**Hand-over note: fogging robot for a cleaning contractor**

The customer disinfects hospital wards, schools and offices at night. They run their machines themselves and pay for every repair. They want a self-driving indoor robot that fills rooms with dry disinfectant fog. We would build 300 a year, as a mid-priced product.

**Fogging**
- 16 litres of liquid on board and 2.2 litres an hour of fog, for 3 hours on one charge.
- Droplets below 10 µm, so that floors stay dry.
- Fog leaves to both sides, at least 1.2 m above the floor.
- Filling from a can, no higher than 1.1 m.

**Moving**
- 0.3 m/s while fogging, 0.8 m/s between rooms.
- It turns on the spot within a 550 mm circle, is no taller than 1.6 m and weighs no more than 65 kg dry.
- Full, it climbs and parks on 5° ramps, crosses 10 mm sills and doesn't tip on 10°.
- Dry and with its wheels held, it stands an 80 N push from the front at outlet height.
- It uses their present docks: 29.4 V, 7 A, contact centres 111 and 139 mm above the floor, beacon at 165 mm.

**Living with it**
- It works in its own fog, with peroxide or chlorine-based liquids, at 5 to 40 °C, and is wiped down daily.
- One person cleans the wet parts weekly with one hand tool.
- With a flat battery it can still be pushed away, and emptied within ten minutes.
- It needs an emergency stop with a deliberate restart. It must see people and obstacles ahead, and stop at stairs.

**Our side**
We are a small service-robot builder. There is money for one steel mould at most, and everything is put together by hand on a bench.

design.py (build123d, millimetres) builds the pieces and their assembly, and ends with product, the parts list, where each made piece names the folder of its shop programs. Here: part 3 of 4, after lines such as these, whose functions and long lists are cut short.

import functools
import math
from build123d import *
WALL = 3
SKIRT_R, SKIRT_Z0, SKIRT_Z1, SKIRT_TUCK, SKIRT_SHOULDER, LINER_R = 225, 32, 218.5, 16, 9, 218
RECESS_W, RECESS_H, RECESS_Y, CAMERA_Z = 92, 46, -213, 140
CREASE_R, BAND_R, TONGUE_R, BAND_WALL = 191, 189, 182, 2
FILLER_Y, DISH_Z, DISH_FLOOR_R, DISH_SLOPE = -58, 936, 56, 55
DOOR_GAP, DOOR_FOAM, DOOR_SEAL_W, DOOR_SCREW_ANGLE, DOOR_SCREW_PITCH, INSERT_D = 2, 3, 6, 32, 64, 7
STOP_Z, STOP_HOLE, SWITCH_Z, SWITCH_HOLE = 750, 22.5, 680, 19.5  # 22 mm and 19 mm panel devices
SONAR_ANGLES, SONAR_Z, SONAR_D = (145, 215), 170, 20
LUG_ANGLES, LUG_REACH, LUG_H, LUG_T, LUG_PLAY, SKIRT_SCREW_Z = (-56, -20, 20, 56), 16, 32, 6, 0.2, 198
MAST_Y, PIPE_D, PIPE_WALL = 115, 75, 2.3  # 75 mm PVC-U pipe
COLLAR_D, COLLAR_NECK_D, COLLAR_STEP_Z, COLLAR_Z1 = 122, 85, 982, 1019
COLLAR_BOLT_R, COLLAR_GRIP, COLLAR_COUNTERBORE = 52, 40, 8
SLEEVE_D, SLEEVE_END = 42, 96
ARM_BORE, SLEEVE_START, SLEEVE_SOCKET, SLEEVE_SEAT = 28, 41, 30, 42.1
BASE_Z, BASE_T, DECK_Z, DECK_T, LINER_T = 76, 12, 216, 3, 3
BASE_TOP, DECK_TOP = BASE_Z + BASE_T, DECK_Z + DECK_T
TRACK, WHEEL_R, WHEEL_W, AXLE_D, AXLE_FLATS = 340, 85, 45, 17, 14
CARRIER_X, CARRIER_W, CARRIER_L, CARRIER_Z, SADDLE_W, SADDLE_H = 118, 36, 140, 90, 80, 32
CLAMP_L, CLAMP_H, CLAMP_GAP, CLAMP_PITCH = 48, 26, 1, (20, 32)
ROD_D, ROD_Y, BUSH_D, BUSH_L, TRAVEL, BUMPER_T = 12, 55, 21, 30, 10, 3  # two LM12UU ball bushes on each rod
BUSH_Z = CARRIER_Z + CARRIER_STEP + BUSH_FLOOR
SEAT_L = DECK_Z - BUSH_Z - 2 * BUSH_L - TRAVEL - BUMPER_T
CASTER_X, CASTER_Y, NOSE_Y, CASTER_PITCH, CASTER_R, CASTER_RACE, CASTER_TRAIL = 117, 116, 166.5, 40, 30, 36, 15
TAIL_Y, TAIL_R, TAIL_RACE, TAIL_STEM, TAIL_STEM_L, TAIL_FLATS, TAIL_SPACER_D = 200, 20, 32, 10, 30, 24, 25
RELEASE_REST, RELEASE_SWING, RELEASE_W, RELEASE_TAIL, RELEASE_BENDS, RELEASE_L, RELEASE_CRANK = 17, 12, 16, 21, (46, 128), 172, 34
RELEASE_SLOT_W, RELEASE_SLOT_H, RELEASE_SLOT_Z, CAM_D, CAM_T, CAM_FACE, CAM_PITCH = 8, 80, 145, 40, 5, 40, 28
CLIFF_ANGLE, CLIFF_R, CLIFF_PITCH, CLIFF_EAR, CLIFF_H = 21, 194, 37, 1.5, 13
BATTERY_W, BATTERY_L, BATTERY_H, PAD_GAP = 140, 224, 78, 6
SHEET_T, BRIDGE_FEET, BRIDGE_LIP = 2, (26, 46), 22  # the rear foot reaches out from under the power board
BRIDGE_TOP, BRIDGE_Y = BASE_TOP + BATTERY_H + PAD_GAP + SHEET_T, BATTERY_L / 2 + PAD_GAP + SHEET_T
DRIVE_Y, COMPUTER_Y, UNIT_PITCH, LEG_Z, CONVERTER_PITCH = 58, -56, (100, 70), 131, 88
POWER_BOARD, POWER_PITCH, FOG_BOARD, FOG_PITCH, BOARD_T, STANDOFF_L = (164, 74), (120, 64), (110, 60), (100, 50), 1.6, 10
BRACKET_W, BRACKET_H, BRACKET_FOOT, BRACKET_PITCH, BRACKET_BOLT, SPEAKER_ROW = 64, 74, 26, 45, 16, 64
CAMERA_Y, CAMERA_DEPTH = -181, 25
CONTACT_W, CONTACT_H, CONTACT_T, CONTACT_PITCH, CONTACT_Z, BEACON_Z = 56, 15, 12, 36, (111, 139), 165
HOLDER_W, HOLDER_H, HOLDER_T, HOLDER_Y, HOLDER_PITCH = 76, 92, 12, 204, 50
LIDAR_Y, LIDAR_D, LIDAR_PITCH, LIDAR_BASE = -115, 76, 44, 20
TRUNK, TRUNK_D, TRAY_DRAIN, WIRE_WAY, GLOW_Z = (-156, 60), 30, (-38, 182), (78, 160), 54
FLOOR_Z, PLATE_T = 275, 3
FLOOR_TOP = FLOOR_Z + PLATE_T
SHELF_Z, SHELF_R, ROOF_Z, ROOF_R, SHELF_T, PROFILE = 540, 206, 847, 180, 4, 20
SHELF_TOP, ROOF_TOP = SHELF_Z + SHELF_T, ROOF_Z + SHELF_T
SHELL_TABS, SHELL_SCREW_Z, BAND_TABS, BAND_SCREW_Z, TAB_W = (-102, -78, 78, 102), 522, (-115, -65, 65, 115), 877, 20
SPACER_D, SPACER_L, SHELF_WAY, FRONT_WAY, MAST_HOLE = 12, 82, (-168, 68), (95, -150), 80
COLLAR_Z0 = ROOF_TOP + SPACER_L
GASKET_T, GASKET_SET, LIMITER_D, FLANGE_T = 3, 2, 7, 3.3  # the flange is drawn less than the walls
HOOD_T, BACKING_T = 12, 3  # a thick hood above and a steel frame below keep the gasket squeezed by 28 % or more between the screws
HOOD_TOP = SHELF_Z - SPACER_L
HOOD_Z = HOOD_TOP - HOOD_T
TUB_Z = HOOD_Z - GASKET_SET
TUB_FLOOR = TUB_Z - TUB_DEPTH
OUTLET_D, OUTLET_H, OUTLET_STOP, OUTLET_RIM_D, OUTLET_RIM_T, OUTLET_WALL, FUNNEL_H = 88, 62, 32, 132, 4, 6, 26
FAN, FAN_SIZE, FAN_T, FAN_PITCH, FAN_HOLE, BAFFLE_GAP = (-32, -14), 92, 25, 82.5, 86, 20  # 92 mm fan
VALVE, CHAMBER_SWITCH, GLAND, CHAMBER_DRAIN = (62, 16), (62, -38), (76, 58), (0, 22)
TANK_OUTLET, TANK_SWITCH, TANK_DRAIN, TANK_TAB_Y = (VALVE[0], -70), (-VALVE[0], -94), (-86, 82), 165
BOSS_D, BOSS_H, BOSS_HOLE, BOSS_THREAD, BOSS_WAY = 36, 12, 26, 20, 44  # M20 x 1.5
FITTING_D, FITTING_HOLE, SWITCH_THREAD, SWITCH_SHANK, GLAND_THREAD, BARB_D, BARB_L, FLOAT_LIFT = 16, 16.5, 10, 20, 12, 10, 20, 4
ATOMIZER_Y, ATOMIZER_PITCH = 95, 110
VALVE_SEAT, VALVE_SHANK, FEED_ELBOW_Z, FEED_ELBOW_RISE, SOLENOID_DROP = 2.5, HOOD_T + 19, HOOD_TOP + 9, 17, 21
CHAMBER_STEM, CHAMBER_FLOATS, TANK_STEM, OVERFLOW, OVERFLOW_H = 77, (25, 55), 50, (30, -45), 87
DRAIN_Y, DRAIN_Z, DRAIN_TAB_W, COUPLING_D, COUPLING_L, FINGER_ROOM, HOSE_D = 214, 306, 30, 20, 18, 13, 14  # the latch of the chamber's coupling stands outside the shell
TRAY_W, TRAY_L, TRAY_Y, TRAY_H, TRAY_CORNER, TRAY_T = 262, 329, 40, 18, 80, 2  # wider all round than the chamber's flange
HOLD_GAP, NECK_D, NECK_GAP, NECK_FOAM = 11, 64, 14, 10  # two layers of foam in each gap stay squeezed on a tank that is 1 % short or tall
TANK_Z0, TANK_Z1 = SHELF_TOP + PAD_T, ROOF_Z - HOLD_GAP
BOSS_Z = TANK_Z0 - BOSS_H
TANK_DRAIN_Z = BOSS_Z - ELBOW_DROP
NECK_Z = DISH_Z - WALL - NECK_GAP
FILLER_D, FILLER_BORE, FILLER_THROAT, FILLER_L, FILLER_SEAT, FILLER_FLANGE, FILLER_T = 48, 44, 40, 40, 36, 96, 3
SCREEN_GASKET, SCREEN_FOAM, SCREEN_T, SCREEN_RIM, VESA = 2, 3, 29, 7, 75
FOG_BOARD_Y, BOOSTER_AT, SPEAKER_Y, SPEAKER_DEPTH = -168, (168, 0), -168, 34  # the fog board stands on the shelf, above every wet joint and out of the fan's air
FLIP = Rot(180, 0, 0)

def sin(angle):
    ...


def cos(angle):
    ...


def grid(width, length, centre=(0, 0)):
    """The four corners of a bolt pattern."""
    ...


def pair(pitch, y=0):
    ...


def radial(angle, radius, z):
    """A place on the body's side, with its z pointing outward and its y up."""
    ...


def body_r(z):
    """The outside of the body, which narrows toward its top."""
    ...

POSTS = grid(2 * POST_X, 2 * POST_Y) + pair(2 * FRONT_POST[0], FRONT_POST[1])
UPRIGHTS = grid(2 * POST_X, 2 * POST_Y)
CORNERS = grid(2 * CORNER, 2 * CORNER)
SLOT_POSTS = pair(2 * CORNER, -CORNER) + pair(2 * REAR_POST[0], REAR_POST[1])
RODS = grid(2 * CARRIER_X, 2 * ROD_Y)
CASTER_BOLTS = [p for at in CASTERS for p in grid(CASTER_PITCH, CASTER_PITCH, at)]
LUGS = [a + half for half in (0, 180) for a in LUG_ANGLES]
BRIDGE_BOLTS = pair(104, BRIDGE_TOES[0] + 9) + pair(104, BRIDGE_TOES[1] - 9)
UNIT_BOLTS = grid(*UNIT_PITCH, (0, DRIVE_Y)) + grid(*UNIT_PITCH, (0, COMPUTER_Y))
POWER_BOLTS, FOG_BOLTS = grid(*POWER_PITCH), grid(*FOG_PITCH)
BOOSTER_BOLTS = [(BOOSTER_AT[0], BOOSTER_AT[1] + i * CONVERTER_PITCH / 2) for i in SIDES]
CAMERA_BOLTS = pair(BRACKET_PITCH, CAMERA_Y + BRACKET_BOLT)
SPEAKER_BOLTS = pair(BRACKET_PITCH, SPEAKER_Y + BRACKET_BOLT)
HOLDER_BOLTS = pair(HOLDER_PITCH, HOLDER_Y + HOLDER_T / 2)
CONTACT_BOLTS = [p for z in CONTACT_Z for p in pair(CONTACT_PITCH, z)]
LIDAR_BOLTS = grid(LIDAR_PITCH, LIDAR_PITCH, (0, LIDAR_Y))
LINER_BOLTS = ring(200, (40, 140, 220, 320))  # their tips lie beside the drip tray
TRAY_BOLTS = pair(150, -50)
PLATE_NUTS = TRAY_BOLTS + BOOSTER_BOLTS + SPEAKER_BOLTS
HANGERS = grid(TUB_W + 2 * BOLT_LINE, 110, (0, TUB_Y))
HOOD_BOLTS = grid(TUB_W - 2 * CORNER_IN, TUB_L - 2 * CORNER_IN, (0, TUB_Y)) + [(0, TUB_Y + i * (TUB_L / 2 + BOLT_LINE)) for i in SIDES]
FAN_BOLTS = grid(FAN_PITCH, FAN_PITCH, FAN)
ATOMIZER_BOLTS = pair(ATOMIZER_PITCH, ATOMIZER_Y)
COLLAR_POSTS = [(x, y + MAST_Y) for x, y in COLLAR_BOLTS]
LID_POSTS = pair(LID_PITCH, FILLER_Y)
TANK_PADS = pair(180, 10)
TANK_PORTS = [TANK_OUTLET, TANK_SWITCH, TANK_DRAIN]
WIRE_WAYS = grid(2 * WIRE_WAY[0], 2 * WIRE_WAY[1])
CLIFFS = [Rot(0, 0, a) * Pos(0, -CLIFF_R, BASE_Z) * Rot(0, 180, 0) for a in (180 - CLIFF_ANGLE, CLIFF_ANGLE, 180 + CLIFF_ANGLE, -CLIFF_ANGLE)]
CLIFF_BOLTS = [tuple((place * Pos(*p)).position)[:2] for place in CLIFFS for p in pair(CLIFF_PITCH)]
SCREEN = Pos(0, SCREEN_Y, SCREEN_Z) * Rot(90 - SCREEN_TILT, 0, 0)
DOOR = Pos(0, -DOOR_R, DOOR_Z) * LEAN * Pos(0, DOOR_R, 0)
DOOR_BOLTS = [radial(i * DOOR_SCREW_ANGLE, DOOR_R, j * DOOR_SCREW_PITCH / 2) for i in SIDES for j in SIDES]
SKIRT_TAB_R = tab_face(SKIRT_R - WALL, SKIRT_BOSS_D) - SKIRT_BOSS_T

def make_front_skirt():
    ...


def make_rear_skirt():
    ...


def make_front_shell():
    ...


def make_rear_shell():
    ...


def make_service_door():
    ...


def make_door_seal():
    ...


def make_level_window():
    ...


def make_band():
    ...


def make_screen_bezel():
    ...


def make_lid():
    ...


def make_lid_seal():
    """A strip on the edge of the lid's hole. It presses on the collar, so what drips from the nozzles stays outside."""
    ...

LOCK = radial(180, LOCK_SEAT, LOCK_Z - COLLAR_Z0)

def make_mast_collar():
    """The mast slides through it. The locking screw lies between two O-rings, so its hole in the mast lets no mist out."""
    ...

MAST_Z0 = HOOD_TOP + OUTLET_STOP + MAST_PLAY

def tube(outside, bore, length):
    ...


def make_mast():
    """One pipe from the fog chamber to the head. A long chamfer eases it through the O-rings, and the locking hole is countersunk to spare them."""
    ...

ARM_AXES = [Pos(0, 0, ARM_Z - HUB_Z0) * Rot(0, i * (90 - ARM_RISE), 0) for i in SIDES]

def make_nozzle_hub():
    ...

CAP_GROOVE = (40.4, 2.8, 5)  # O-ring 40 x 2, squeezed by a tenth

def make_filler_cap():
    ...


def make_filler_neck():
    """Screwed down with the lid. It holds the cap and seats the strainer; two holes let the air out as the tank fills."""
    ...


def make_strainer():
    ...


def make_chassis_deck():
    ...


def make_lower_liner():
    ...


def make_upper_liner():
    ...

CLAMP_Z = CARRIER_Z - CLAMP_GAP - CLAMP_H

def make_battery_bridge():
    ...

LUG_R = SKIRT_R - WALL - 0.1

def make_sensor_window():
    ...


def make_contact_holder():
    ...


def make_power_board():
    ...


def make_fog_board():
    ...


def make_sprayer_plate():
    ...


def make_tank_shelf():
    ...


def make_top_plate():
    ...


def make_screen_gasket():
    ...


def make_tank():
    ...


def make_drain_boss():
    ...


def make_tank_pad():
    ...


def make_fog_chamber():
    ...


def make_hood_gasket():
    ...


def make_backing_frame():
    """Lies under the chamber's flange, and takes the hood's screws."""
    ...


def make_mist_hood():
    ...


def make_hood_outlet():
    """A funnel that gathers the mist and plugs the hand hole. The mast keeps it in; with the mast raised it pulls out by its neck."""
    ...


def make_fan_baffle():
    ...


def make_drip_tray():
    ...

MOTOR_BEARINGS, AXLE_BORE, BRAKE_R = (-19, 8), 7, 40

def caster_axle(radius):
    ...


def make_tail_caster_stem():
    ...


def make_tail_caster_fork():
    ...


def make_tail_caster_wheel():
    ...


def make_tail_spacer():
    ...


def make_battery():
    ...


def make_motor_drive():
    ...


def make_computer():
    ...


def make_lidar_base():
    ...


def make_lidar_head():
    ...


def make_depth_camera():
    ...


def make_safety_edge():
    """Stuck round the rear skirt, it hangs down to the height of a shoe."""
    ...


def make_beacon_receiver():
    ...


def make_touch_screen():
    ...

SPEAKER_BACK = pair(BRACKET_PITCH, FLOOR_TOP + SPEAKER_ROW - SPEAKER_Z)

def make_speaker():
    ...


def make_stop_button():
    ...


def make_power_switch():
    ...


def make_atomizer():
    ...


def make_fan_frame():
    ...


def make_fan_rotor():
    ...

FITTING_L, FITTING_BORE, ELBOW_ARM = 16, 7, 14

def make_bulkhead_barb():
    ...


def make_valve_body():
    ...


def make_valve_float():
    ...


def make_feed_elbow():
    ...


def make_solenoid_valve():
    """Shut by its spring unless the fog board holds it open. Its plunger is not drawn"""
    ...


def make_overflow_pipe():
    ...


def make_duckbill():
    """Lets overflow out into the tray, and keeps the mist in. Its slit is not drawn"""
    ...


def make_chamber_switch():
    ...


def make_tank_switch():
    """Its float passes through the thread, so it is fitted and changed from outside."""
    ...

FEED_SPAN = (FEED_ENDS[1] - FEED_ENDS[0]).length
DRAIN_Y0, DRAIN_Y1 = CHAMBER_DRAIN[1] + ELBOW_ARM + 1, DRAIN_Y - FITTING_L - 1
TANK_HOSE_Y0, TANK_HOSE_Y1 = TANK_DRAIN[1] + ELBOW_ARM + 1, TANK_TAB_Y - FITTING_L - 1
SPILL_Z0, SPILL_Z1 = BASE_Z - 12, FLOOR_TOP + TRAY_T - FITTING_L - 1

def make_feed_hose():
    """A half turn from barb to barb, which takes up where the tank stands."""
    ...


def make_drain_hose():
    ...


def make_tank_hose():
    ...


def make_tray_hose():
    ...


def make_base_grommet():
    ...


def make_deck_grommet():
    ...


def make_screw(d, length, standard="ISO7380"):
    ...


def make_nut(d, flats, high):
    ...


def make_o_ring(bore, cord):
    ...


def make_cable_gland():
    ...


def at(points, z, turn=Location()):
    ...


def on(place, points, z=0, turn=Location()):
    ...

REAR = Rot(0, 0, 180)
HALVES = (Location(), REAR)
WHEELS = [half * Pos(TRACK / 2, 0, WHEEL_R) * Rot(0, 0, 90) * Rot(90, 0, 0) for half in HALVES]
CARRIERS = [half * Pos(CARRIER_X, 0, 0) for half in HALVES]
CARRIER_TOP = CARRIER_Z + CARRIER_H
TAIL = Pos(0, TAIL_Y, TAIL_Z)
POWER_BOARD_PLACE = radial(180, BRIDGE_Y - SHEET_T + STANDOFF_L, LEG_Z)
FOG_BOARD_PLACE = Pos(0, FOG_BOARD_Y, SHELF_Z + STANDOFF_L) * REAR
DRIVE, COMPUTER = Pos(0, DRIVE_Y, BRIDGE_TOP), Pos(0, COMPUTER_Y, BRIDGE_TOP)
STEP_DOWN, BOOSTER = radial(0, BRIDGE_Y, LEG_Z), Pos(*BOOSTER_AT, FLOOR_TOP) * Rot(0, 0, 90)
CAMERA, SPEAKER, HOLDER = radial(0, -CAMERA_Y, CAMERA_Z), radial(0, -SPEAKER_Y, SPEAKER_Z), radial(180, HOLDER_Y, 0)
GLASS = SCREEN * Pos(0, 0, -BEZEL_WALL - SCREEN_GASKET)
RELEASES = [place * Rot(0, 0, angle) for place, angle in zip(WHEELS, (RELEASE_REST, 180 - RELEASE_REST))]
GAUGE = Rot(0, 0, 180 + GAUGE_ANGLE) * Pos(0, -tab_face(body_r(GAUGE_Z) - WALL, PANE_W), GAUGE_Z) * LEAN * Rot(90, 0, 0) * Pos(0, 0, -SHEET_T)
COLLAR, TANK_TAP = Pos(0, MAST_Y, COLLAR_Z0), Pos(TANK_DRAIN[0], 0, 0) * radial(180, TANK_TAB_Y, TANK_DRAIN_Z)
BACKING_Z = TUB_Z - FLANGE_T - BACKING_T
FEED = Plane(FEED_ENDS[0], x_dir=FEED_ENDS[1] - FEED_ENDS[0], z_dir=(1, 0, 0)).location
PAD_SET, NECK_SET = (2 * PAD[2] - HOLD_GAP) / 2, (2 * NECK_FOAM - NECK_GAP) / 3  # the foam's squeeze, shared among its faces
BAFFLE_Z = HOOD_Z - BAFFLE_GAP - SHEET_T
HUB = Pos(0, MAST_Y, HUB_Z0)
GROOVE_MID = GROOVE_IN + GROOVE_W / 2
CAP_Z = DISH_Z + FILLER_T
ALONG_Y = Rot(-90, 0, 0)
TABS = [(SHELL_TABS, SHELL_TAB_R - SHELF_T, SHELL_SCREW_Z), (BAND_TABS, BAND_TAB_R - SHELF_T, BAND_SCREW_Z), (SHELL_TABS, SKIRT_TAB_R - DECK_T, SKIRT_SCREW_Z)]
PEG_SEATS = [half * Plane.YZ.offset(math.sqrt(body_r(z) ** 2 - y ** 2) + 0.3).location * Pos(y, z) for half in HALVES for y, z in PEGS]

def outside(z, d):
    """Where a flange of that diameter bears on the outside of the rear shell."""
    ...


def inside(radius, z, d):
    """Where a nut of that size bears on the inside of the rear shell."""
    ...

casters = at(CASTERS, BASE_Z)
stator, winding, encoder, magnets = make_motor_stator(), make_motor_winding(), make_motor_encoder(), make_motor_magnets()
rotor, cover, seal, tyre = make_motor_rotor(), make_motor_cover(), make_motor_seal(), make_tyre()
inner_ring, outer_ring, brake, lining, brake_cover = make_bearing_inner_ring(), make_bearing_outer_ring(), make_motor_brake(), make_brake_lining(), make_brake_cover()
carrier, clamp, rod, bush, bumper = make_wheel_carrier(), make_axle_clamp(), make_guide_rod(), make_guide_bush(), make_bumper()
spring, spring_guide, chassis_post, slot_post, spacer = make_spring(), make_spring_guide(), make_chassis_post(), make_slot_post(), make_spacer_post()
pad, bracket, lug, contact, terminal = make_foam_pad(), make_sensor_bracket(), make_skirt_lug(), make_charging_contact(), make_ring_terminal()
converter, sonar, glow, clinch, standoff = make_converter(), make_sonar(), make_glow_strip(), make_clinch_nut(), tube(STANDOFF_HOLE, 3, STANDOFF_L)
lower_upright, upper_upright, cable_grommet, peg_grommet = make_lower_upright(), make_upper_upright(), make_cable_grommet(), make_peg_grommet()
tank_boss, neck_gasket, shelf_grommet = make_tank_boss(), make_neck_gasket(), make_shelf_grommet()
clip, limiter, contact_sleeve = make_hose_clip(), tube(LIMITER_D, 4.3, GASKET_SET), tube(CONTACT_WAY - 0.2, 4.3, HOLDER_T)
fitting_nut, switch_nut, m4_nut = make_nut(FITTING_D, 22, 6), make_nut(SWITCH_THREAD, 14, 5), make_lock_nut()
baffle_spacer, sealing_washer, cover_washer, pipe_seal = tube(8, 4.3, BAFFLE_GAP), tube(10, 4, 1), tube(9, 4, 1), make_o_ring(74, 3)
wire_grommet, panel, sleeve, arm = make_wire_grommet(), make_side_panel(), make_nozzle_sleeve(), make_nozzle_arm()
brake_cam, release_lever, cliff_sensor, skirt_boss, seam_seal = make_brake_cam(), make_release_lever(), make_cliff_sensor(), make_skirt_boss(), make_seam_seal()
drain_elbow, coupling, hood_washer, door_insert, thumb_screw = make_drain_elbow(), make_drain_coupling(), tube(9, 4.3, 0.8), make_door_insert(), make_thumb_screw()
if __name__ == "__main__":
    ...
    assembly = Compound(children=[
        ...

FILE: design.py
        *[p * make_screw(5, 10) for p in at(CASTER_BOLTS, BASE_Z - 2.5, FLIP)],  # Caster screw
        TAIL * make_tail_spacer(),  # Tail spacer-1
        TAIL * make_tail_caster_stem(),  # Tail caster stem-1
        TAIL * make_tail_caster_fork(),  # Tail caster fork-1
        TAIL * caster_axle(TAIL_R) * make_tail_caster_wheel(),  # Tail caster wheel-1
        *[p * cliff_sensor for p in CLIFFS],  # Cliff sensor
        *[p * make_screw(3, 8) for p in at(CLIFF_BOLTS, BASE_Z - CLIFF_EAR, FLIP)],  # Cliff screw
        *[p * chassis_post for p in at(POSTS, BASE_TOP)],  # Chassis post
        *[p * rod for p in at(RODS, BASE_TOP)],  # Guide rod
        *[p * make_screw(6, 25) for p in at(POSTS + RODS, BASE_Z, FLIP)],  # Base screw
        *[p * bumper for z in (BASE_TOP, DECK_Z - SEAT_L - BUMPER_T) for p in at(RODS, z)],  # Bumper
        *[p * Pos(0, 0, CARRIER_Z) * carrier for p in CARRIERS],  # Wheel carrier
        *[p * bush for z in (BUSH_Z + BUSH_L, BUSH_Z) for p in at(RODS, z)],  # Guide bush
        *[p * Pos(0, 0, CLAMP_Z) * clamp for p in CARRIERS],  # Axle clamp
        *[p * make_screw(6, 40, "ISO4762") for c in CARRIERS for p in on(c, grid(*CLAMP_PITCH), CLAMP_Z, FLIP)],  # Clamp screw
        *[p * stator for p in WHEELS],  # Motor stator
        *[p * winding for p in WHEELS],  # Motor winding
        *[p * encoder for p in WHEELS],  # Motor encoder
        *[p * Pos(0, 0, z) * inner_ring for p in WHEELS for z in MOTOR_BEARINGS],  # Bearing inner ring
        *[p * Pos(0, 0, z) * outer_ring for p in WHEELS for z in MOTOR_BEARINGS],  # Bearing outer ring
        *[p * rotor for p in WHEELS],  # Motor rotor
        *[p * magnets for p in WHEELS],  # Motor magnets
        *[p * cover for p in WHEELS],  # Motor cover
        *[p * seal for p in WHEELS],  # Motor seal
        *[p * brake for p in WHEELS],  # Motor brake
        *[p * lining for p in WHEELS],  # Brake lining
        *[p * brake_cover for p in WHEELS],  # Brake cover
        *[p * brake_cam for p in RELEASES],  # Brake cam
        *[p * Pos(0, 0, CAM_FACE) * release_lever for p in RELEASES],  # Release lever
        *[p * make_screw(3, 6) for place in RELEASES for p in on(place, pair(CAM_PITCH), CAM_FACE + SHEET_T)],  # Lever screw
        *[p * tyre for p in WHEELS],  # Tyre
        *[p * spring for p in at(RODS, CARRIER_TOP)],  # Spring
        *[p * spring_guide for p in at(RODS, DECK_Z, FLIP)],  # Spring guide
        Pos(0, 0, BASE_TOP) * make_battery(),  # Battery-1
        *[p * pad for p in at([(0, DRIVE_Y), (0, COMPUTER_Y)], BRIDGE_TOP - SHEET_T, FLIP) + [radial(a, BATTERY_L / 2, LEG_Z) for a in (0, 180)] + at(TANK_PADS, ROOF_Z, FLIP) + at(TANK_PADS, TANK_Z1 - PAD_SET)],  # Foam pad
        Pos(0, 0, BASE_TOP) * make_battery_bridge(),  # Battery bridge-1
        *[p * make_screw(4, 8) for p in at(BRIDGE_BOLTS, BASE_TOP + SHEET_T)],  # Bridge screw
        DRIVE * make_motor_drive(),  # Motor drive-1
        COMPUTER * make_computer(),  # Computer-1
        *[p * make_screw(4, 8) for p in at(UNIT_BOLTS, BRIDGE_TOP - SHEET_T, FLIP)],  # Unit screw
        STEP_DOWN * converter,  # Logic converter-1
        *[p * clinch for p in on(STEP_DOWN, pair(CONVERTER_PITCH), -SHEET_T, FLIP)],  # Bridge nut
        *[p * make_screw(4, 8) for p in on(STEP_DOWN, pair(CONVERTER_PITCH), 3)],  # Converter screw
        *[p * standoff for p in on(POWER_BOARD_PLACE, POWER_BOLTS, -STANDOFF_L) + on(FOG_BOARD_PLACE, FOG_BOLTS, -STANDOFF_L)],  # Standoff
        POWER_BOARD_PLACE * make_power_board(),  # Power board-1
        FOG_BOARD_PLACE * make_fog_board(),  # Fog board-1
        *[p * make_screw(3, 6) for p in on(POWER_BOARD_PLACE, POWER_BOLTS, BOARD_T) + on(FOG_BOARD_PLACE, FOG_BOLTS, BOARD_T)],  # Board screw
        *[p * bracket for p in (Pos(0, CAMERA_Y, BASE_TOP), Pos(0, SPEAKER_Y, FLOOR_TOP))],  # Sensor bracket
        *[p * make_screw(4, 8) for p in at(CAMERA_BOLTS, BASE_TOP + SHEET_T) + at(SPEAKER_BOLTS, FLOOR_TOP + SHEET_T)],  # Bracket screw
        CAMERA * make_depth_camera(),  # Depth camera-1
        SPEAKER * make_speaker(),  # Speaker-1
        *[p * make_screw(3, 6) for p in on(CAMERA, pair(BRACKET_PITCH), -SHEET_T, FLIP) + on(SPEAKER, SPEAKER_BACK, -SHEET_T, FLIP)],  # Sensor screw
        HOLDER * Pos(0, BASE_TOP, 0) * make_contact_holder(),  # Contact holder-1
        *[HOLDER * Pos(0, z, HOLDER_T) * contact for z in CONTACT_Z],  # Charging contact
        *[p * contact_sleeve for p in on(HOLDER, CONTACT_BOLTS[::2])],  # Contact sleeve
        *[p * terminal for p in on(HOLDER, CONTACT_BOLTS[::2], -0.8, Rot(0, 0, 90))],  # Ring terminal
        *[p * make_screw(4, 18) for p in on(HOLDER, CONTACT_BOLTS[::2], -0.8, FLIP) + on(HOLDER, CONTACT_BOLTS[1::2], 0, FLIP)],  # Contact screw
        HOLDER * Pos(0, BEACON_Z, 0) * make_beacon_receiver(),  # Beacon receiver-1
        HOLDER * Pos(0, BEACON_Z, HOLDER_T) * switch_nut,  # Receiver nut-1
        *[p * make_screw(4, 22) for p in at(HOLDER_BOLTS, BASE_Z, FLIP)],  # Holder screw
        Pos(0, 0, DECK_Z) * make_chassis_deck(),  # Chassis deck-1
        *[p * make_screw(6, 16) for p in at(POSTS + RODS, DECK_TOP) + at(SLOT_POSTS, DECK_Z, FLIP)],  # Deck screw
        *[p * slot_post for p in at(SLOT_POSTS, DECK_TOP)],  # Slot post
        Pos(0, LIDAR_Y, DECK_TOP) * make_lidar_base(),  # Lidar base-1
        Pos(0, LIDAR_Y, DECK_TOP + LIDAR_BASE) * make_lidar_head(),  # Lidar head-1
        *[p * make_screw(3, 8) for p in at(LIDAR_BOLTS, DECK_Z, FLIP)],  # Lidar screw
        *[Pos(*TRUNK, z) * cable_grommet for z in (DECK_TOP, FLOOR_TOP)],  # Cable grommet
        *[p * shelf_grommet for p in at([SHELF_WAY, FRONT_WAY], SHELF_TOP)],  # Shelf grommet
        *[p * wire_grommet for p in at(WIRE_WAYS, BASE_TOP)],  # Wire grommet
        Pos(*TRAY_DRAIN, BASE_TOP) * make_base_grommet(),  # Base grommet-1
        Pos(*TRAY_DRAIN, DECK_TOP) * make_deck_grommet(),  # Deck grommet-1
        Pos(0, 0, DECK_TOP) * make_lower_liner(),  # Lower liner-1
        Pos(0, 0, FLOOR_Z - LINER_T) * make_upper_liner(),  # Upper liner-1
        *[p * make_screw(3, 6) for p in at(LINER_BOLTS, DECK_TOP + LINER_T) + at(LINER_BOLTS, FLOOR_Z - LINER_T, FLIP)],  # Liner screw
        make_front_skirt(),  # Front skirt-1
        REAR * make_rear_skirt(),  # Rear skirt-1
        *[radial(a, LUG_R, BASE_Z + BASE_T / 2) * Rot(0, 90, 0) * Pos(0, 0, -LUG_T / 2) * lug for a in LUGS],  # Skirt lug
        *[radial(a, SKIRT_TAB_R, SKIRT_SCREW_Z) * skirt_boss for a in SHELL_TABS],  # Skirt boss
        *[radial(a, SKIRT_R, SKIRT_SCREW_Z) * make_screw(4, 20) for a in SHELL_TABS],  # Skirt screw
        REAR * make_safety_edge(),  # Safety edge-1
        radial(0, -RECESS_Y - WALL - 2, CAMERA_Z) * make_sensor_window(),  # Sensor window-1
        *[half * Pos(0, 0, GLOW_Z) * glow for half in HALVES],  # Glow strip
        *[radial(a, SKIRT_R, SONAR_Z) * sonar for a in SONAR_ANGLES],  # Sonar
        Pos(0, 0, FLOOR_Z) * make_sprayer_plate(),  # Sprayer plate-1
        *[p * clinch for p in at(PLATE_NUTS, FLOOR_Z, FLIP)],  # Plate nut
        *[p * lower_upright for p in at(UPRIGHTS, FLOOR_TOP)],  # Lower upright
        *[p * upper_upright for p in at(CORNERS, SHELF_TOP, Rot(0, 0, 45))],  # Upper upright
        *[p * make_screw(6, 16) for p in at(UPRIGHTS, FLOOR_Z, FLIP) + at(SLOT_POSTS, FLOOR_TOP) + at(CORNERS, SHELF_Z, FLIP) + at(UPRIGHTS, SHELF_TOP) + at(CORNERS, ROOF_TOP)],  # Frame screw
        Pos(0, 0, FLOOR_TOP) * make_drip_tray(),  # Drip tray-1
        *[p * make_screw(4, 8) for p in at(TRAY_BOLTS, FLOOR_TOP + TRAY_T + 1)],  # Tray screw
        Pos(*TRAY_DRAIN, SPILL_Z0) * make_tray_hose(),  # Tray hose-1
        BOOSTER * converter,  # Fog converter-1
        *[p * make_screw(4, 8) for p in at(BOOSTER_BOLTS, FLOOR_TOP + 3)],  # Fog converter screw
        Pos(0, 0, TUB_Z) * make_fog_chamber(),  # Fog chamber-1
        Pos(0, ATOMIZER_Y, TUB_FLOOR + WALL) * make_atomizer(),  # Atomizer-1
        *[p * sealing_washer for p in at(ATOMIZER_BOLTS, TUB_FLOOR, FLIP) + at(TRAY_BOLTS, FLOOR_TOP + TRAY_T) + at(LID_POSTS, CAP_Z)],  # Sealing washer
        *[p * make_screw(4, 10) for p in at(ATOMIZER_BOLTS, TUB_FLOOR - 1, FLIP)],  # Atomizer screw
        Pos(*CHAMBER_DRAIN, TUB_FLOOR) * make_drain_boss(),  # Drain boss-1
        *[p * drain_elbow for p in at([CHAMBER_DRAIN], TUB_FLOOR - BOSS_H, FLIP) + at([TANK_DRAIN], BOSS_Z, FLIP)],  # Drain elbow
        Pos(*OVERFLOW, TUB_FLOOR + WALL) * make_overflow_pipe(),  # Overflow pipe-1
        Pos(*OVERFLOW, TUB_FLOOR + WALL - FITTING_L - 1) * make_duckbill(),  # Duckbill-1
        Pos(0, 0, TUB_Z - (GASKET_T - GASKET_SET) / 2) * make_hood_gasket(),  # Hood gasket-1
        *[p * limiter for p in at(HOOD_BOLTS + HANGERS, TUB_Z)],  # Gasket spacer
        Pos(0, 0, HOOD_Z) * make_mist_hood(),  # Mist hood-1
        Pos(0, MAST_Y, HOOD_TOP) * make_hood_outlet(),  # Hood outlet-1
        Pos(0, MAST_Y, HOOD_Z + HOOD_T / 2) * make_o_ring(114, 3),  # Port seal-1
        Pos(0, 0, BACKING_Z) * make_backing_frame(),  # Backing frame-1
        *[p * hood_washer for p in at(HOOD_BOLTS, HOOD_TOP)],  # Hood washer
        *[p * make_screw(4, 25) for p in at(HOOD_BOLTS, HOOD_TOP + 0.8)],  # Hood screw
        *[p * make_screw(4, 30) for p in at(HANGERS, BACKING_Z, FLIP)],  # Hanger screw
        *[p * m4_nut for p in at(FAN_BOLTS, BAFFLE_Z, FLIP)],  # Hood nut
        Pos(*FAN, HOOD_TOP) * make_fan_frame(),  # Fan frame-1
        Pos(*FAN, HOOD_TOP) * make_fan_rotor(),  # Fan rotor-1
        *[p * baffle_spacer for p in at(FAN_BOLTS, HOOD_Z, FLIP)],  # Baffle spacer
        Pos(*FAN, BAFFLE_Z) * make_fan_baffle(),  # Fan baffle-1
        *[p * make_screw(4, 70, "ISO4762") for p in at(FAN_BOLTS, HOOD_TOP + FAN_T)],  # Fan screw
        Pos(*VALVE, HOOD_Z) * FLIP * make_valve_body(),  # Valve body-1
        Pos(*VALVE, HOOD_Z) * FLIP * make_valve_float(),  # Valve float-1
        Pos(*CHAMBER_SWITCH, HOOD_Z) * FLIP * make_chamber_switch(),  # Chamber switch-1
        Pos(*TANK_SWITCH, BOSS_Z) * make_tank_switch(),  # Tank switch-1
        Pos(*CHAMBER_SWITCH, HOOD_TOP) * switch_nut,  # Float switch nut-1
        Pos(*GLAND, HOOD_TOP) * make_cable_gland(),  # Cable gland-1
        Pos(*TRAY_DRAIN, FLOOR_TOP + TRAY_T) * make_bulkhead_barb(),  # Bulkhead barb-1
        *[p * fitting_nut for p in (Pos(*TRAY_DRAIN, FLOOR_Z) * FLIP, Pos(*VALVE, HOOD_TOP), radial(180, DRAIN_Y - PLATE_T, DRAIN_Z) * FLIP, Pos(*OVERFLOW, TUB_FLOOR) * FLIP, TANK_TAP * Pos(0, 0, -SHELF_T) * FLIP)],  # Fitting nut
        Pos(*VALVE, FEED_ELBOW_Z) * make_feed_elbow(),  # Feed elbow-1
        Pos(*TANK_OUTLET, BOSS_Z) * make_solenoid_valve(),  # Solenoid valve-1
        FEED * make_feed_hose(),  # Feed hose-1
        Pos(0, DRAIN_Y0, DRAIN_Z) * ALONG_Y * make_drain_hose(),  # Drain hose-1
        Pos(TANK_DRAIN[0], TANK_HOSE_Y0, TANK_DRAIN_Z) * ALONG_Y * make_tank_hose(),  # Tank hose-1
        *[p * clip for p in [*on(FEED, [(0, 0), (FEED_SPAN, 0)], 1), *[Pos(0, y, DRAIN_Z) * ALONG_Y for y in (DRAIN_Y0 + 1, DRAIN_Y1 - 7)], Pos(*TRAY_DRAIN, SPILL_Z1 - 7), *[Pos(TANK_DRAIN[0], y, TANK_DRAIN_Z) * ALONG_Y for y in (TANK_HOSE_Y0 + 1, TANK_HOSE_Y1 - 7)]]],  # Hose clip
        *[p * coupling for p in (radial(180, DRAIN_Y, DRAIN_Z), TANK_TAP)],  # Drain coupling
        Pos(0, 0, SHELF_Z) * make_tank_shelf(),  # Tank shelf-1
        *[p * spacer for p in at(HANGERS, HOOD_TOP) + at(COLLAR_POSTS + LID_POSTS, ROOF_TOP)],  # Spacer post
        *[p * make_screw(4, 12) for p in at(HANGERS, SHELF_TOP) + at(COLLAR_POSTS + LID_POSTS, ROOF_Z, FLIP)],  # Spacer screw
        Pos(0, 0, SHELF_TOP) * make_tank_pad(),  # Tank pad-1
        Pos(0, 0, TANK_Z0) * make_tank(),  # Tank-1
        *[p * tank_boss for p in at(TANK_PORTS, TANK_Z0)],  # Tank boss
        Pos(0, 0, ROOF_Z) * make_top_plate(),  # Top plate-1
        GLASS * make_touch_screen(),  # Touch screen-1
        GLASS * make_screen_gasket(),  # Screen gasket-1
        *[p * make_screw(4, 10) for p in on(GLASS, grid(VESA, VESA), -SCREEN_T - SHELF_T, FLIP)],  # Screen screw
        *[radial(a, r, z) * FLIP * clinch for angles, r, z in TABS for a in angles],  # Tab nut
        make_front_shell(),  # Front shell-1
        REAR * make_rear_shell(),  # Rear shell-1
        make_screen_bezel(),  # Screen bezel-1
        *[half * seam_seal for half in HALVES],  # Seam seal
        GAUGE * make_level_window(),  # Level window-1
        REAR * DOOR * make_service_door(),  # Service door-1
        REAR * DOOR * make_door_seal(),  # Door seal-1
        *[REAR * DOOR * p * door_insert for p in DOOR_BOLTS],  # Door insert
        *[REAR * DOOR * p * Pos(0, 0, WALL) * thumb_screw for p in DOOR_BOLTS],  # Thumb screw
        make_band(),  # Band-1
        *[radial(a, TONGUE_R, BAND_SCREW_Z) * cover_washer for a in BAND_TABS],  # Cover washer
        *[p * make_screw(4, 10) for p in [radial(a, body_r(SHELL_SCREW_Z - 2), SHELL_SCREW_Z) for a in SHELL_TABS] + [radial(a, TONGUE_R + 1, BAND_SCREW_Z) for a in BAND_TABS]],  # Cover screw
        outside(STOP_Z, 30) * make_stop_button(),  # Stop button-1
        inside(body_r(STOP_Z + 14), STOP_Z, 32) * make_nut(22, 28, 6),  # Stop button nut-1
        outside(SWITCH_Z, 22) * make_power_switch(),  # Power switch-1
        inside(body_r(SWITCH_Z + 11), SWITCH_Z, 25) * make_nut(19, 22, 4),  # Power switch nut-1
        *[p * peg_grommet for p in PEG_SEATS],  # Peg grommet
        *[half * panel for half in HALVES],  # Side panel
        make_lid(),  # Lid-1
        make_lid_seal(),  # Lid seal-1
        *[Pos(0, FILLER_Y, NECK_Z - NECK_SET + k * (NECK_FOAM - NECK_SET)) * neck_gasket for k in range(2)],  # Neck gasket
        Pos(0, FILLER_Y, DISH_Z) * make_filler_neck(),  # Filler neck-1
        *[p * make_screw(4, 18) for p in at(LID_POSTS, CAP_Z + 1)],  # Lid screw
        Pos(0, FILLER_Y, DISH_Z - FILLER_SEAT) * make_strainer(),  # Strainer-1
        Pos(0, FILLER_Y, CAP_Z) * make_filler_cap(),  # Filler cap-1
        Pos(0, FILLER_Y, CAP_Z - CAP_GROOVE[2] - CAP_GROOVE[1] / 2) * make_o_ring(40, 2),  # Cap seal-1
        COLLAR * make_mast_collar(),  # Mast collar-1
        *[p * make_screw(4, 50, "ISO4762") for p in at(COLLAR_POSTS, COLLAR_Z0 + COLLAR_GRIP)],  # Collar screw
        *[Pos(0, MAST_Y, z) * pipe_seal for z in (HOOD_TOP + OUTLET_H - GROOVE_MID, COLLAR_Z0 + GROOVE_MID, COLLAR_Z1 - GROOVE_MID)],  # Pipe seal
        Pos(0, MAST_Y, MAST_Z0) * make_mast(),  # Mast-1
        COLLAR * LOCK * tube(12, 6, 1),  # Mast washer-1
        COLLAR * LOCK * Pos(0, 0, 1) * make_screw(6, 20),  # Mast screw-1

        HUB * make_nozzle_hub(),  # Nozzle hub-1
        *[HUB * p * Pos(0, 0, SLEEVE_START) * sleeve for p in ARM_AXES],  # Nozzle sleeve
        *[HUB * p * Pos(0, 0, SLEEVE_END - SLEEVE_SOCKET) * arm for p in ARM_AXES],  # Nozzle arm
    ])

    def n(name, first=1, last=None):
        return [f"{name}-{k}" for k in range(first, (last or first) + 1)]

    def made(name, material, finish, **more):
        return {name: {"folder": name.lower().replace(" ", "_"), "material": material, "finish": finish, **more}}

    def bought(name, what, material, finish, grams, **more):
        return {name: {"bought": what, "material": material, "finish": finish, "grams": grams, **more}}

    def standard(what, *names, **more):
        return {name: {"bought": what, **more} for name in names}

    def thread(male, d, pitch, points, z0, z1):
        return [{"male": male, "d": d, "pitch": pitch, "from": [*p, z0], "to": [*p, z1]} for p in points]

    def put(copies, way=None, travel=30, **more):
        return {"put": copies, **({"from": list(way), "travel": travel} if way else {}), **more}

    def group(name, *steps):
        return {"group": name, "steps": list(steps)}

    def out(angle):
        return (sin(angle), -cos(angle), 0)

    def back(way):
        return tuple(-v for v in way)

    ABOVE, BELOW, FRONT, BEHIND, MIDDLE = (0, 0, 1), (0, 0, -1), (0, -1, 0), (0, 1, 0), [(0, 0)]
    FACING, DOOR_WAYS = tuple(Plane(SCREEN).z_dir), [tuple(Plane(REAR * DOOR * p).z_dir) for p in DOOR_BOLTS]
    WHITE, BLACK, STEEL = "#f4f5f6 plastic", "#16171b plastic", "stainless steel"
    BLACK_A2, A4 = {"material": "stainless steel A2", "finish": "blackened steel"}, {"material": "stainless steel A4", "finish": STEEL}
    MOTOR = "hub servo motor 6.5 inch 24 V 150 W, 5 N m, with 4096-line encoder, spring-applied brake 4 N m 5 W with detented hand release and its switch, and solid tyre"
    CASTER, FAN_UNIT, LIDAR, FLOAT_VALVE = "swivel plate caster 60 mm 50 kg, polyurethane tread on ball bearings", "sealed fan 92 x 25 with brushless motor, 24 V 4 W, for a supply of 18 to 30 V, IP68", "lidar 360 deg 25 m with brushless spin motor, 5 V 2 W", "float valve PP, 2.5 mm FKM seat, M16 bulkhead with gasket"
    TAIL_CASTER = "swivel caster 40 mm 60 kg with threaded stem M10 x 30, polyurethane tread on ball bearings"
    FITTING_THREAD, PORT_THREAD = thread(True, FITTING_D, 1.5, MIDDLE, 0, -FITTING_L), thread(True, BOSS_THREAD, 1.5, MIDDLE, 0, BOSS_H)

    pieces = {
        **made("Base plate", "mild steel S235", "black paint"), **made("Chassis deck", "mild steel S235", "black paint"),
        **made("Chassis post", "aluminium 6061-T6", "aluminium"), **made("Slot post", "free-cutting steel 11SMnPb30", "blackened steel"),
        **made("Guide rod", "hardened shaft steel", "steel"), **made("Spacer post", "aluminium 6061-T6", "aluminium"),
        **made("Wheel carrier", "aluminium 6061-T6", "aluminium"), **made("Axle clamp", "aluminium 6061-T6", "aluminium"),
        **made("Spring", "spring steel", "blackened steel"), **made("Spring guide", "acetal (POM)", "white plastic"),
        **made("Battery bridge", "galvanised steel DX51D", "zinc steel"), **made("Sensor bracket", "galvanised steel DX51D", "zinc steel"),
        **made("Foam pad", "foam", "dark grey plastic"), **made("Screen gasket", "foam", "black plastic"),
        **made("Hood gasket", "foam", "black plastic"), **made("Neck gasket", "foam", "black plastic"),  # all foam is closed-cell EPDM sponge
        **made("Power board", "FR4", "green plastic"), **made("Fog board", "FR4", "green plastic"),
        **made("Contact holder", "acetal (POM)", BLACK), **made("Charging contact", "brass C360", "nickel"),
        **made("Lower liner", "ABS", BLACK), **made("Upper liner", "ABS", BLACK),
        **made("Front skirt", "ABS", WHITE), **made("Rear skirt", "ABS", WHITE), **made("Skirt lug", "ABS", WHITE), **made("Sensor window", "PC", "#1a1620 plastic"),
        **made("Sprayer plate", "stainless steel 304", STEEL), **made("Tank shelf", "aluminium 5052-H32", "aluminium"), **made("Top plate", "aluminium 5052-H32", "aluminium"),
        **made("Lower upright", "aluminium 6063-T6", "aluminium"), **made("Upper upright", "aluminium 6063-T6", "aluminium"),
        **made("Drip tray", "PP", "light grey plastic"), **made("Fog chamber", "PP", "#d9dccf plastic"), **made("Mist hood", "PP", "#d9dccf plastic"),
        **made("Hood outlet", "PP", "#d9dccf plastic"), **made("Fan baffle", "PP", "#d9dccf plastic"), **made("Drain boss", "PP", "#d9dccf plastic"),
        **made("Tank", "HDPE", "#e6e8dc plastic"), **made("Tank boss", "HDPE", "#e6e8dc plastic"), **made("Tank pad", "rubber EPDM", "black rubber"),
        **made("Front shell", "ABS", WHITE), **made("Rear shell", "ABS", WHITE), **made("Screen bezel", "ABS", BLACK),
        **made("Band", "ABS", BLACK), **made("Side panel", "ABS", "#939eac plastic"), **made("Lid", "ABS", WHITE),
        **made("Service door", "ABS", WHITE), **made("Level window", "PC", "clear"), **made("Skirt boss", "ABS", WHITE),
        **made("Backing frame", "stainless steel 304", STEEL), **made("Release lever", "stainless steel 304", STEEL),
        **made("Filler neck", "PP", WHITE), **made("Strainer", "PP", WHITE), **made("Filler cap", "PP", WHITE), **made("Mast collar", "PVC", "#7f888e plastic"),
        **made("Mast", "PVC", WHITE), **made("Nozzle hub", "PVC", WHITE), **made("Nozzle sleeve", "PVC", WHITE), **made("Nozzle arm", "PVC", WHITE),
        **bought("Motor stator", MOTOR, "steel", "steel", 900), **bought("Motor winding", MOTOR, "copper", "copper", 380), **bought("Motor encoder", MOTOR, "FR4", "green plastic", 12),
        **bought("Bearing inner ring", MOTOR, "steel", "steel", 14), **bought("Bearing outer ring", MOTOR, "steel", "steel", 26),  # 6003-2RS
        **bought("Motor rotor", MOTOR, "aluminium", "dark grey paint", 560), **bought("Motor magnets", MOTOR, "steel", "nickel", 290),
        **bought("Motor cover", MOTOR, "aluminium", "dark grey paint", 190), **bought("Motor seal", MOTOR, "rubber NBR", "black rubber", 4), **bought("Tyre", MOTOR, "rubber", "black rubber", 420),
        **bought("Motor brake", MOTOR, "steel", "zinc steel", 420), **bought("Brake lining", MOTOR, "phenolic laminate", "dark grey plastic", 12), **bought("Brake cover", MOTOR, "aluminium", "dark grey paint", 25),
        **bought("Brake cam", MOTOR, "steel", "zinc steel", 40, threads=thread(False, 3, 0.5, pair(CAM_PITCH), CAM_FACE - CAM_T, CAM_FACE)),
        **bought("Caster plate", CASTER, "steel", "zinc steel", 90), **bought("Caster fork", CASTER, "steel", "zinc steel", 85), **bought("Caster wheel", CASTER, "TPU", "grey plastic", 56),
        **bought("Tail caster stem", TAIL_CASTER, "steel", "zinc steel", 70, threads=thread(True, TAIL_STEM, 1.5, MIDDLE, 0, TAIL_STEM_L)),  # with threadlocker, tightened to 25 N m
        **bought("Tail caster fork", TAIL_CASTER, "steel", "zinc steel", 55), **bought("Tail caster wheel", TAIL_CASTER, "TPU", "grey plastic", 27),
        **bought("Tail spacer", "steel spacer 25 x 10.5 x 20", "steel", "zinc steel", 63),
        **bought("Guide bush", "linear ball bushing LM12UU 12 x 21 x 30, sealed", "steel", "steel", 42),
        **bought("Bumper", "rubber washer 11.5 x 20 x 3", "rubber NBR", "black rubber", 1),
        **bought("Battery", "lithium-ion battery 7S 25.2 V 30 Ah with protection board, thermistor and RS-485 gauge", "plastic", "#2456a8 plastic", 6000),
        **bought("Motor drive", "dual hub-motor servo drive 24 V, 15 A rated and 30 A peak a channel, CAN, stop and limit inputs, two brake outputs", "aluminium", "black paint", 450, threads=thread(False, 4, 0.7, grid(*UNIT_PITCH), 0, 8)),
        **bought("Computer", "fanless navigation computer 12 V 15 W with inertial unit, Wi-Fi and 24 V I/O", "aluminium", "dark grey paint", 650, threads=thread(False, 4, 0.7, grid(*UNIT_PITCH), 0, 8)),
        **bought("Logic converter", "potted DC-DC converter 24 V to 12 V 60 W", "aluminium", "aluminium", 260),
        **bought("Fog converter", "potted DC-DC converter 24 V to 48 V 190 W", "aluminium", "aluminium", 300),
        **bought("Depth camera", "USB depth camera 90 x 25 x 25, 5 V 2 W", "aluminium", "black paint", 75, threads=thread(False, 3, 0.5, pair(BRACKET_PITCH), 0, 6)),
        **bought("Speaker", "enclosed speaker 92 mm 4 ohm 5 W", "ABS", "black plastic", 220, threads=thread(False, 3, 0.5, SPEAKER_BACK, 0, 6)),
        **bought("Lidar base", LIDAR, "aluminium", "black paint", 120, threads=thread(False, 3, 0.5, grid(LIDAR_PITCH, LIDAR_PITCH), 0, 6)), **bought("Lidar head", LIDAR, "PC", "black plastic", 70),
        **bought("Beacon receiver", "infrared dock beacon receiver M10, 5 V", "PC", "#401018 plastic", 4, threads=thread(True, SWITCH_THREAD, 1.5, MIDDLE, 0, HOLDER_T + 6)),
        **bought("Receiver nut", "PP nut M10", "PP", "white plastic", 1, threads=thread(False, SWITCH_THREAD, 1.5, MIDDLE, 0, 5)),
        **bought("Sonar", "ultrasonic range sensor 20 mm in rubber sleeve 5 V", "rubber", "black rubber", 15),
        **bought("Cliff sensor", "infrared distance sensor 40 to 300 mm, 5 V", "ABS", "black plastic", 5),
        **bought("Safety edge", "self-adhesive safety edge 38 x 11, normally closed, 24 V 0.1 A, with its lead", "rubber EPDM", "black rubber", 110),
        **bought("Glow strip", "blue LED strip in clear PVC 10 x 4, 12 V 2 W, self-adhesive", "PVC", "#4f63ff plastic", 25),
        **bought("Ring terminal", "crimp ring terminal M4", "copper", "tin", 0.6), **bought("Contact sleeve", "brass spacer 6 x 4.3 x 12", "brass", "nickel", 1.4),
        **bought("Touch screen", "Android touch panel 8 inch 12 V 8 W, VESA 75", "glass", "#2b2f8c paint", 620, threads=thread(False, 4, 0.7, grid(VESA, VESA), -SCREEN_T, 8 - SCREEN_T)),
        **bought("Atomizer", "ultrasonic atomizer block, six 20 mm discs, 1.7 MHz, 48 V 150 W, 316L, IP68", "stainless steel 316", STEEL, 1300, threads=thread(False, 4, 0.7, pair(ATOMIZER_PITCH), 0, 8)),
        **bought("Fan frame", FAN_UNIT, "PBT-GF30", "black plastic", 110), **bought("Fan rotor", FAN_UNIT, "PBT-GF30", "black plastic", 30),
        **bought("Valve body", FLOAT_VALVE, "PP", "white plastic", 30, threads=thread(True, FITTING_D, 1.5, MIDDLE, 0, -VALVE_SHANK)), **bought("Valve float", FLOAT_VALVE, "PP", "blue plastic", 10),
        **bought("Chamber switch", "two-level reed float switch PP M10 with gasket, 77 mm stem", "PP", "white plastic", 20, threads=thread(True, SWITCH_THREAD, 1.5, MIDDLE, 0, -SWITCH_SHANK)),
        **bought("Tank switch", "reed float switch PP M20 with gasket, fitted from outside, 17 mm float", "PP", "white plastic", 14, threads=PORT_THREAD),
        **bought("Solenoid valve", "direct-acting solenoid valve 24 V 5 W, battery coil for 18 to 30 V in continuous duty, normally closed, 0 to 1 bar, PP and FKM, M20 union with gasket, 10 mm barb", "PP", "black plastic", 110, threads=PORT_THREAD),
        **bought("Feed elbow", "swivel elbow PP M16 with gasket, 10 mm barb", "PP", "white plastic", 7, threads=thread(False, FITTING_D, 1.5, MIDDLE, 0, HOOD_Z + VALVE_SHANK - FEED_ELBOW_Z)),
        **bought("Float switch nut", "PP nut M10", "PP", "white plastic", 1, threads=thread(False, SWITCH_THREAD, 1.5, MIDDLE, 0, 5)),
        # The flat gasket of each fitting and float switch is drawn as part of its flange
        **bought("Bulkhead barb", "bulkhead fitting PP M16 with gasket, 10 mm barb", "PP", "white plastic", 5, threads=FITTING_THREAD),
        **bought("Drain elbow", "swivel elbow PP M20 with gasket, 10 mm barb", "PP", "white plastic", 13, threads=thread(True, BOSS_THREAD, 1.5, MIDDLE, 0, -BOSS_H)),
        **bought("Drain coupling", "self-sealing quick coupling PP with thumb latch, EPDM seals, M16 bulkhead, 10 mm barb", "PP", "light grey plastic", 12, threads=FITTING_THREAD),
        **bought("Overflow pipe", "standpipe PP M16 bulkhead with gasket, 10 mm barb, cut to length", "PP", "white plastic", 11, threads=FITTING_THREAD),
        **bought("Duckbill", "duckbill check valve for a 10 mm barb", "silicone", "#e8e8e0 rubber", 2),
        **bought("Fitting nut", "PP nut M16 x 1.5", "PP", "white plastic", 2, threads=thread(False, FITTING_D, 1.5, MIDDLE, 0, 6)),
        **bought("Feed hose", "silicone hose 10 x 14", "silicone", "#e8e8e0 rubber", 16), **bought("Drain hose", "silicone hose 10 x 14", "silicone", "#e8e8e0 rubber", 16),
        **bought("Tank hose", "silicone hose 10 x 14", "silicone", "#e8e8e0 rubber", 5),
        **bought("Tray hose", "EPDM hose 10 x 14", "rubber EPDM", "black rubber", 18), **bought("Hose clip", "hose clip 14 mm, with a band that opens", "stainless steel 304", STEEL, 2),
        **bought("Sealing washer", "bonded sealing washer M4, 316 and EPDM", "stainless steel 316", STEEL, 0.5), **bought("Mast washer", "bonded sealing washer M6, 316 and EPDM", "stainless steel 316", STEEL, 0.7),
        **bought("Seam seal", "self-adhesive sealing strip 16 x 1.5, soft EPDM, cut to length", "rubber EPDM", "#f4f5f6 rubber", 10),
        **bought("Door seal", "self-adhesive sealing strip 6 x 3, closed-cell EPDM sponge, cut to length", "foam", "#f4f5f6 plastic", 3),
        **bought("Door insert", "flanged brass insert M4 with a knurled shank 7 x 5", "brass", "nickel", 2, threads=thread(False, 4, 0.7, MIDDLE, 0, -DOOR_GAP - WALL - 1.5)),
        **bought("Thumb screw", "knurled thumb screw DIN 464 M4 x 10", "stainless steel 303", STEEL, 8, threads=thread(True, 4, 0.7, MIDDLE, 0, -10)),
        **bought("Cover washer", "rubber washer 4 x 9 x 1", "rubber EPDM", "black rubber", 0.1), **bought("Lid seal", "self-adhesive sealing strip, soft EPDM, cut to length", "rubber EPDM", "#f4f5f6 rubber", 5),
        **bought("Baffle spacer", "PP spacer 8 x 4.3 x 20", "PP", "white plastic", 1), **bought("Gasket spacer", "PP spacer 7 x 4.3 x 2", "PP", "white plastic", 0.1),
        **bought("Cable grommet", "rubber grommet for a 30 mm hole", "rubber EPDM", "black rubber", 3), **bought("Peg grommet", "rubber grommet for a 10 mm hole", "rubber EPDM", "black rubber", 1),
        **bought("Wire grommet", "rubber grommet for a 12 mm hole in 12 mm plate", "rubber EPDM", "black rubber", 1), **bought("Shelf grommet", "rubber grommet for a 30 mm hole in 4 mm plate", "rubber EPDM", "black rubber", 3),
        **bought("Base grommet", "rubber grommet for a 20 mm hole in 12 mm plate", "rubber EPDM", "black rubber", 1), **bought("Deck grommet", "rubber grommet for a 20 mm hole", "rubber EPDM", "black rubber", 1),
        **bought("Stop button", "emergency stop button 22 mm, latching, two normally closed contacts, 24 V 3 A, with plug-in socket", "PA6", "#c0281e plastic", 45, threads=thread(True, 22, 1, MIDDLE, 0, -14)),
        **bought("Stop button nut", "panel nut M22 x 1", "PA6", "black plastic", 3, threads=thread(False, 22, 1, MIDDLE, 0, 6)),
        **bought("Power switch", "latching push switch 19 mm 24 V 3 A, with plug-in socket", "stainless steel 304", STEEL, 25, threads=thread(True, 19, 1, MIDDLE, 0, -14)),
        **bought("Power switch nut", "panel nut M19 x 1", "brass", "nickel", 4, threads=thread(False, 19, 1, MIDDLE, 0, 4)),
        # Screws that clamp metal to metal go in with medium threadlocker, which is not listed as a join
        **standard("ISO7380 M5x10", "Caster screw"), **standard("ISO7380 M6x25", "Base screw"), **standard("ISO4762 M6x40", "Clamp screw"),  # the clamp screws are tightened to 8 N m
        **standard("ISO7380 M6x16", "Deck screw", "Frame screw", **BLACK_A2), **standard("ISO7380 M3x6", "Liner screw", **BLACK_A2),
        **standard("ISO7380 M4x8", "Bracket screw", "Tray screw", "Unit screw", "Converter screw", "Fog converter screw", "Bridge screw", finish=STEEL), **standard("ISO7380 M3x6", "Board screw", "Sensor screw", "Lever screw", finish=STEEL),
        **standard("ISO7380 M4x22", "Holder screw"), **standard("ISO7380 M3x8", "Lidar screw", "Cliff screw"),
        **standard("ISO7380 M4x12", "Spacer screw", finish=STEEL), **standard("ISO7380 M4x20", "Skirt screw", finish="#f4f5f6 paint"),
        **standard("ISO7380 M4x10", "Screen screw", "Cover screw", finish=STEEL), **standard("ISO7380 M4x10", "Atomizer screw", **A4),
        **standard("ISO7380 M4x18", "Contact screw", "Lid screw", **A4), **standard("ISO10511 M4", "Hood nut", **A4), **standard("ISO7380 M6x20", "Mast screw", **A4),
        **standard("ISO7380 M4x25", "Hood screw", **A4), **standard("ISO7380 M4x30", "Hanger screw", **A4), **standard("ISO7089 M4", "Hood washer", **A4),
        **standard("ISO4762 M4x70", "Fan screw", **A4), **standard("ISO4762 M4x50", "Collar screw", finish=STEEL),
        # Clinch nuts in the stainless plate are of the hardened stainless kind
        **standard("CLINCH M4", "Bridge nut", "Plate nut", "Tab nut"), **standard("STANDOFF M3x10", "Standoff"), **standard("GLAND M12", "Cable gland"),
        **standard("ORING 74x3", "Pipe seal", material="rubber EPDM"), **standard("ORING 114x3", "Port seal", material="rubber EPDM"), **standard("ORING 40x2", "Cap seal", material="rubber EPDM"),  # 50 Shore A, with silicone grease
    }

    def motor_fixed(k):
        return n("Motor stator", k) + n("Motor winding", k) + n("Motor encoder", k) + n("Motor brake", k) + n("Bearing inner ring", 2 * k - 1, 2 * k)

    def motor_turning(k):
        return n("Motor rotor", k) + n("Motor magnets", k) + n("Motor cover", k) + n("Motor seal", k) + n("Brake lining", k) + n("Brake cover", k) + n("Tyre", k) + n("Bearing outer ring", 2 * k - 1, 2 * k)

    def bushes(k, lower):
        return n("Guide bush", 2 * k - 1 + 4 * lower, 2 * k + 4 * lower)

    HANDS = ((1, "left", 1), (2, "right", -1))
    CASTER_NAMES = list(enumerate(("rear left", "front left", "rear right", "front right", "nose"), 1))
    SWIVELS = [(name, f"Caster fork-{k}", f"Caster wheel-{k}", place, CASTER_R) for (k, name), place in zip(CASTER_NAMES, casters)] + [("tail", "Tail caster fork-1", "Tail caster wheel-1", TAIL, TAIL_R)]
    bodies = {"frame": ["Base plate-1"], "lidar head": ["Lidar head-1"], "fan rotor": ["Fan rotor-1"], "float": ["Valve float-1"]}
    joints = []
    for k, hand, i in HANDS:
        bodies[f"{hand} carrier"] = n("Wheel carrier", k) + n("Axle clamp", k) + n("Clamp screw", 4 * k - 3, 4 * k) + bushes(k, 0) + bushes(k, 1) + motor_fixed(k)
        bodies[f"{hand} wheel"] = motor_turning(k)
        bodies[f"{hand} release"] = n("Brake cam", k) + n("Release lever", k) + n("Lever screw", 2 * k - 1, 2 * k)
        joints += [{"name": f"{hand} suspension", "type": "slide", "on": "frame", "moves": f"{hand} carrier", "at": [i * CARRIER_X, ROD_Y, BUSH_Z + BUSH_L], "axis": ABOVE,
                    "range": [-TRAVEL, TRAVEL], "holds_by": "load"},  # the floor holds the wheel up against its springs
                   {"name": f"{hand} wheel", "type": "hinge", "on": f"{hand} carrier", "moves": f"{hand} wheel", "at": [i * TRACK / 2, 0, WHEEL_R], "axis": [1, 0, 0]},
                   {"name": f"{hand} release", "type": "hinge", "on": f"{hand} carrier", "moves": f"{hand} release", "at": [i * (TRACK / 2 + CAM_FACE - CAM_T / 2), 0, WHEEL_R], "axis": [1, 0, 0],
                    "range": [0, RELEASE_SWING], "holds_by": n("Brake cam", k) + n("Motor brake", k)}]
    for name, fork, wheel, place, radius in SWIVELS:
        x, y, z = place.position
        bodies[f"{name} fork"], bodies[f"{name} caster"] = [fork], [wheel]
        joints += [{"name": f"{name} swivel", "type": "hinge", "on": "frame", "moves": f"{name} fork", "at": [x, y, z - 10], "axis": ABOVE},
                   {"name": f"{name} caster", "type": "hinge", "on": f"{name} fork", "moves": f"{name} caster", "at": [x, y + CASTER_TRAIL, radius], "axis": [1, 0, 0]}]
    joints += [{"name": "lidar", "type": "hinge", "on": "frame", "moves": "lidar head", "at": [0, LIDAR_Y, DECK_TOP + LIDAR_BASE + 5], "axis": ABOVE},
               {"name": "fan", "type": "hinge", "on": "frame", "moves": "fan rotor", "at": [*FAN, HOOD_TOP + FAN_T / 2], "axis": ABOVE},
               {"name": "float valve", "type": "slide", "on": "frame", "moves": "float", "at": [*VALVE, HOOD_Z - 50], "axis": ABOVE, "range": [0, FLOAT_LIFT], "holds_by": "load"}]

    def each(copies, others, how):
        return [[a, b, how] for a, b in zip(copies, others * len(copies) if len(others) == 1 else others)]

    joins = [
        *[j for k, _, _ in HANDS for j in each(bushes(k, 0) + bushes(k, 1), n("Wheel carrier", k), "glue")],  # retaining compound
        *each(n("Bumper", 1, 8), 2 * n("Guide rod", 1, 4), "press"),
        *each(n("Foam pad", 1, 2), ["Battery bridge-1"], "glue"), *each(n("Foam pad", 3, 4), ["Battery-1"], "glue"), *each(n("Foam pad", 5, 6), ["Top plate-1"], "glue"),
        *each(n("Foam pad", 7, 8), n("Foam pad", 5, 6), "glue"), ["Neck gasket-2", "Neck gasket-1", "glue"], ["Lid seal-1", "Lid-1", "glue"],
        *each(n("Bridge nut", 1, 2) + n("Standoff", 1, 4), ["Battery bridge-1"], "press"), *each(n("Plate nut", 1, 6), ["Sprayer plate-1"], "press"),
        *each(n("Skirt lug", 1, 4) + ["Sensor window-1", "Glow strip-1"], ["Front skirt-1"], "glue"), *each(n("Skirt lug", 5, 8) + ["Glow strip-2"], ["Rear skirt-1"], "glue"),
        *each(n("Skirt boss", 2, 3), ["Front skirt-1"], "glue"), *each(["Skirt boss-1", "Skirt boss-4", "Safety edge-1"], ["Rear skirt-1"], "glue"),
        *each(n("Sonar", 1, 2), ["Rear skirt-1"], "press"),
        ["Drain boss-1", "Fog chamber-1", "weld"],  # a hot-gas weld, PP to PP
        *each(n("Tank boss", 1, 3), ["Tank-1"], "weld"),  # spin welds, HDPE to HDPE
        *each(["Feed elbow-1", "Solenoid valve-1"], ["Feed hose-1"], "press"), *each(["Drain elbow-1", "Drain coupling-1"], ["Drain hose-1"], "press"),
        *each(["Drain elbow-2", "Drain coupling-2"], ["Tank hose-1"], "press"), *each(n("Hose clip", 6, 7), ["Tank hose-1"], "clamp"),
        ["Bulkhead barb-1", "Tray hose-1", "press"], ["Overflow pipe-1", "Duckbill-1", "press"],
        *each(n("Hose clip", 1, 2), ["Feed hose-1"], "clamp"), *each(n("Hose clip", 3, 4), ["Drain hose-1"], "clamp"), ["Hose clip-5", "Tray hose-1", "clamp"],
        *each(n("Tab nut", 1, 4) + n("Standoff", 5, 8), ["Tank shelf-1"], "press"), *each(n("Tab nut", 5, 8), ["Top plate-1"], "press"), *each(n("Tab nut", 9, 12), ["Chassis deck-1"], "press"),
        ["Screen gasket-1", "Touch screen-1", "glue"], ["Tank pad-1", "Tank shelf-1", "glue"],
        *each(["Screen bezel-1"] + n("Seam seal", 1, 2), ["Front shell-1"], "glue"), ["Level window-1", "Rear shell-1", "glue"],
        *each(n("Door insert", 1, 4), ["Rear shell-1"], "press"), ["Door seal-1", "Service door-1", "glue"],
        *each(n("Peg grommet", 1, 4), ["Side panel-1"], "press"), *each(n("Peg grommet", 5, 8), ["Side panel-2"], "press"),
        ["Strainer-1", "Filler neck-1", "rests"],
        ["Cap seal-1", "Filler neck-1", "press"], ["Port seal-1", "Mist hood-1", "press"],  # cap and funnel are push fits on O-rings, and pull out by hand
        *each(n("Pipe seal", 1, 3), ["Mast-1"], "press"),
        ["Nozzle hub-1", "Mast-1", "glue"],  # solvent cement, in a jig that sets the arms square to the mast's locking hole
        *each(n("Nozzle sleeve", 1, 2), ["Nozzle hub-1"], "glue"), *each(n("Nozzle arm", 1, 2), n("Nozzle sleeve", 1, 2), "glue"),  # solvent cement
    ]

    def wheel_unit(k):
        """The rods go onto the base plate inside their bushes, and find their own pitch in its clearance holes before they are screwed tight."""
        return group(f"wheel unit {k}", put(n("Wheel carrier", k)), put(bushes(k, 1), ABOVE, 70), put(bushes(k, 0), ABOVE, 40), put(motor_fixed(k) + motor_turning(k) + n("Brake cam", k), BELOW, 60),
                     put(n("Release lever", k), Plane(WHEELS[k - 1]).z_dir), put(n("Lever screw", 2 * k - 1, 2 * k), Plane(WHEELS[k - 1]).z_dir),
                     put(n("Axle clamp", k), BELOW), put(n("Clamp screw", 4 * k - 3, 4 * k), BELOW, 45), put(n("Guide rod", 2 * k - 1, 2 * k), ABOVE, 90), put(n("Bumper", 2 * k - 1, 2 * k), BELOW))

    def tab_nuts(first, angles):
        return [put(n("Tab nut", k), back(out(a)), 10) for k, a in enumerate(angles, first)]

    def clips(first, last=None):
        """Closed round the hose once its barb is in."""
        return [put([copy], in_place="opened") for copy in n("Hose clip", first, last)]

    def bosses(*numbers):
        return [put(n("Skirt boss", k), back(out(SHELL_TABS[k - 1]))) for k in numbers]
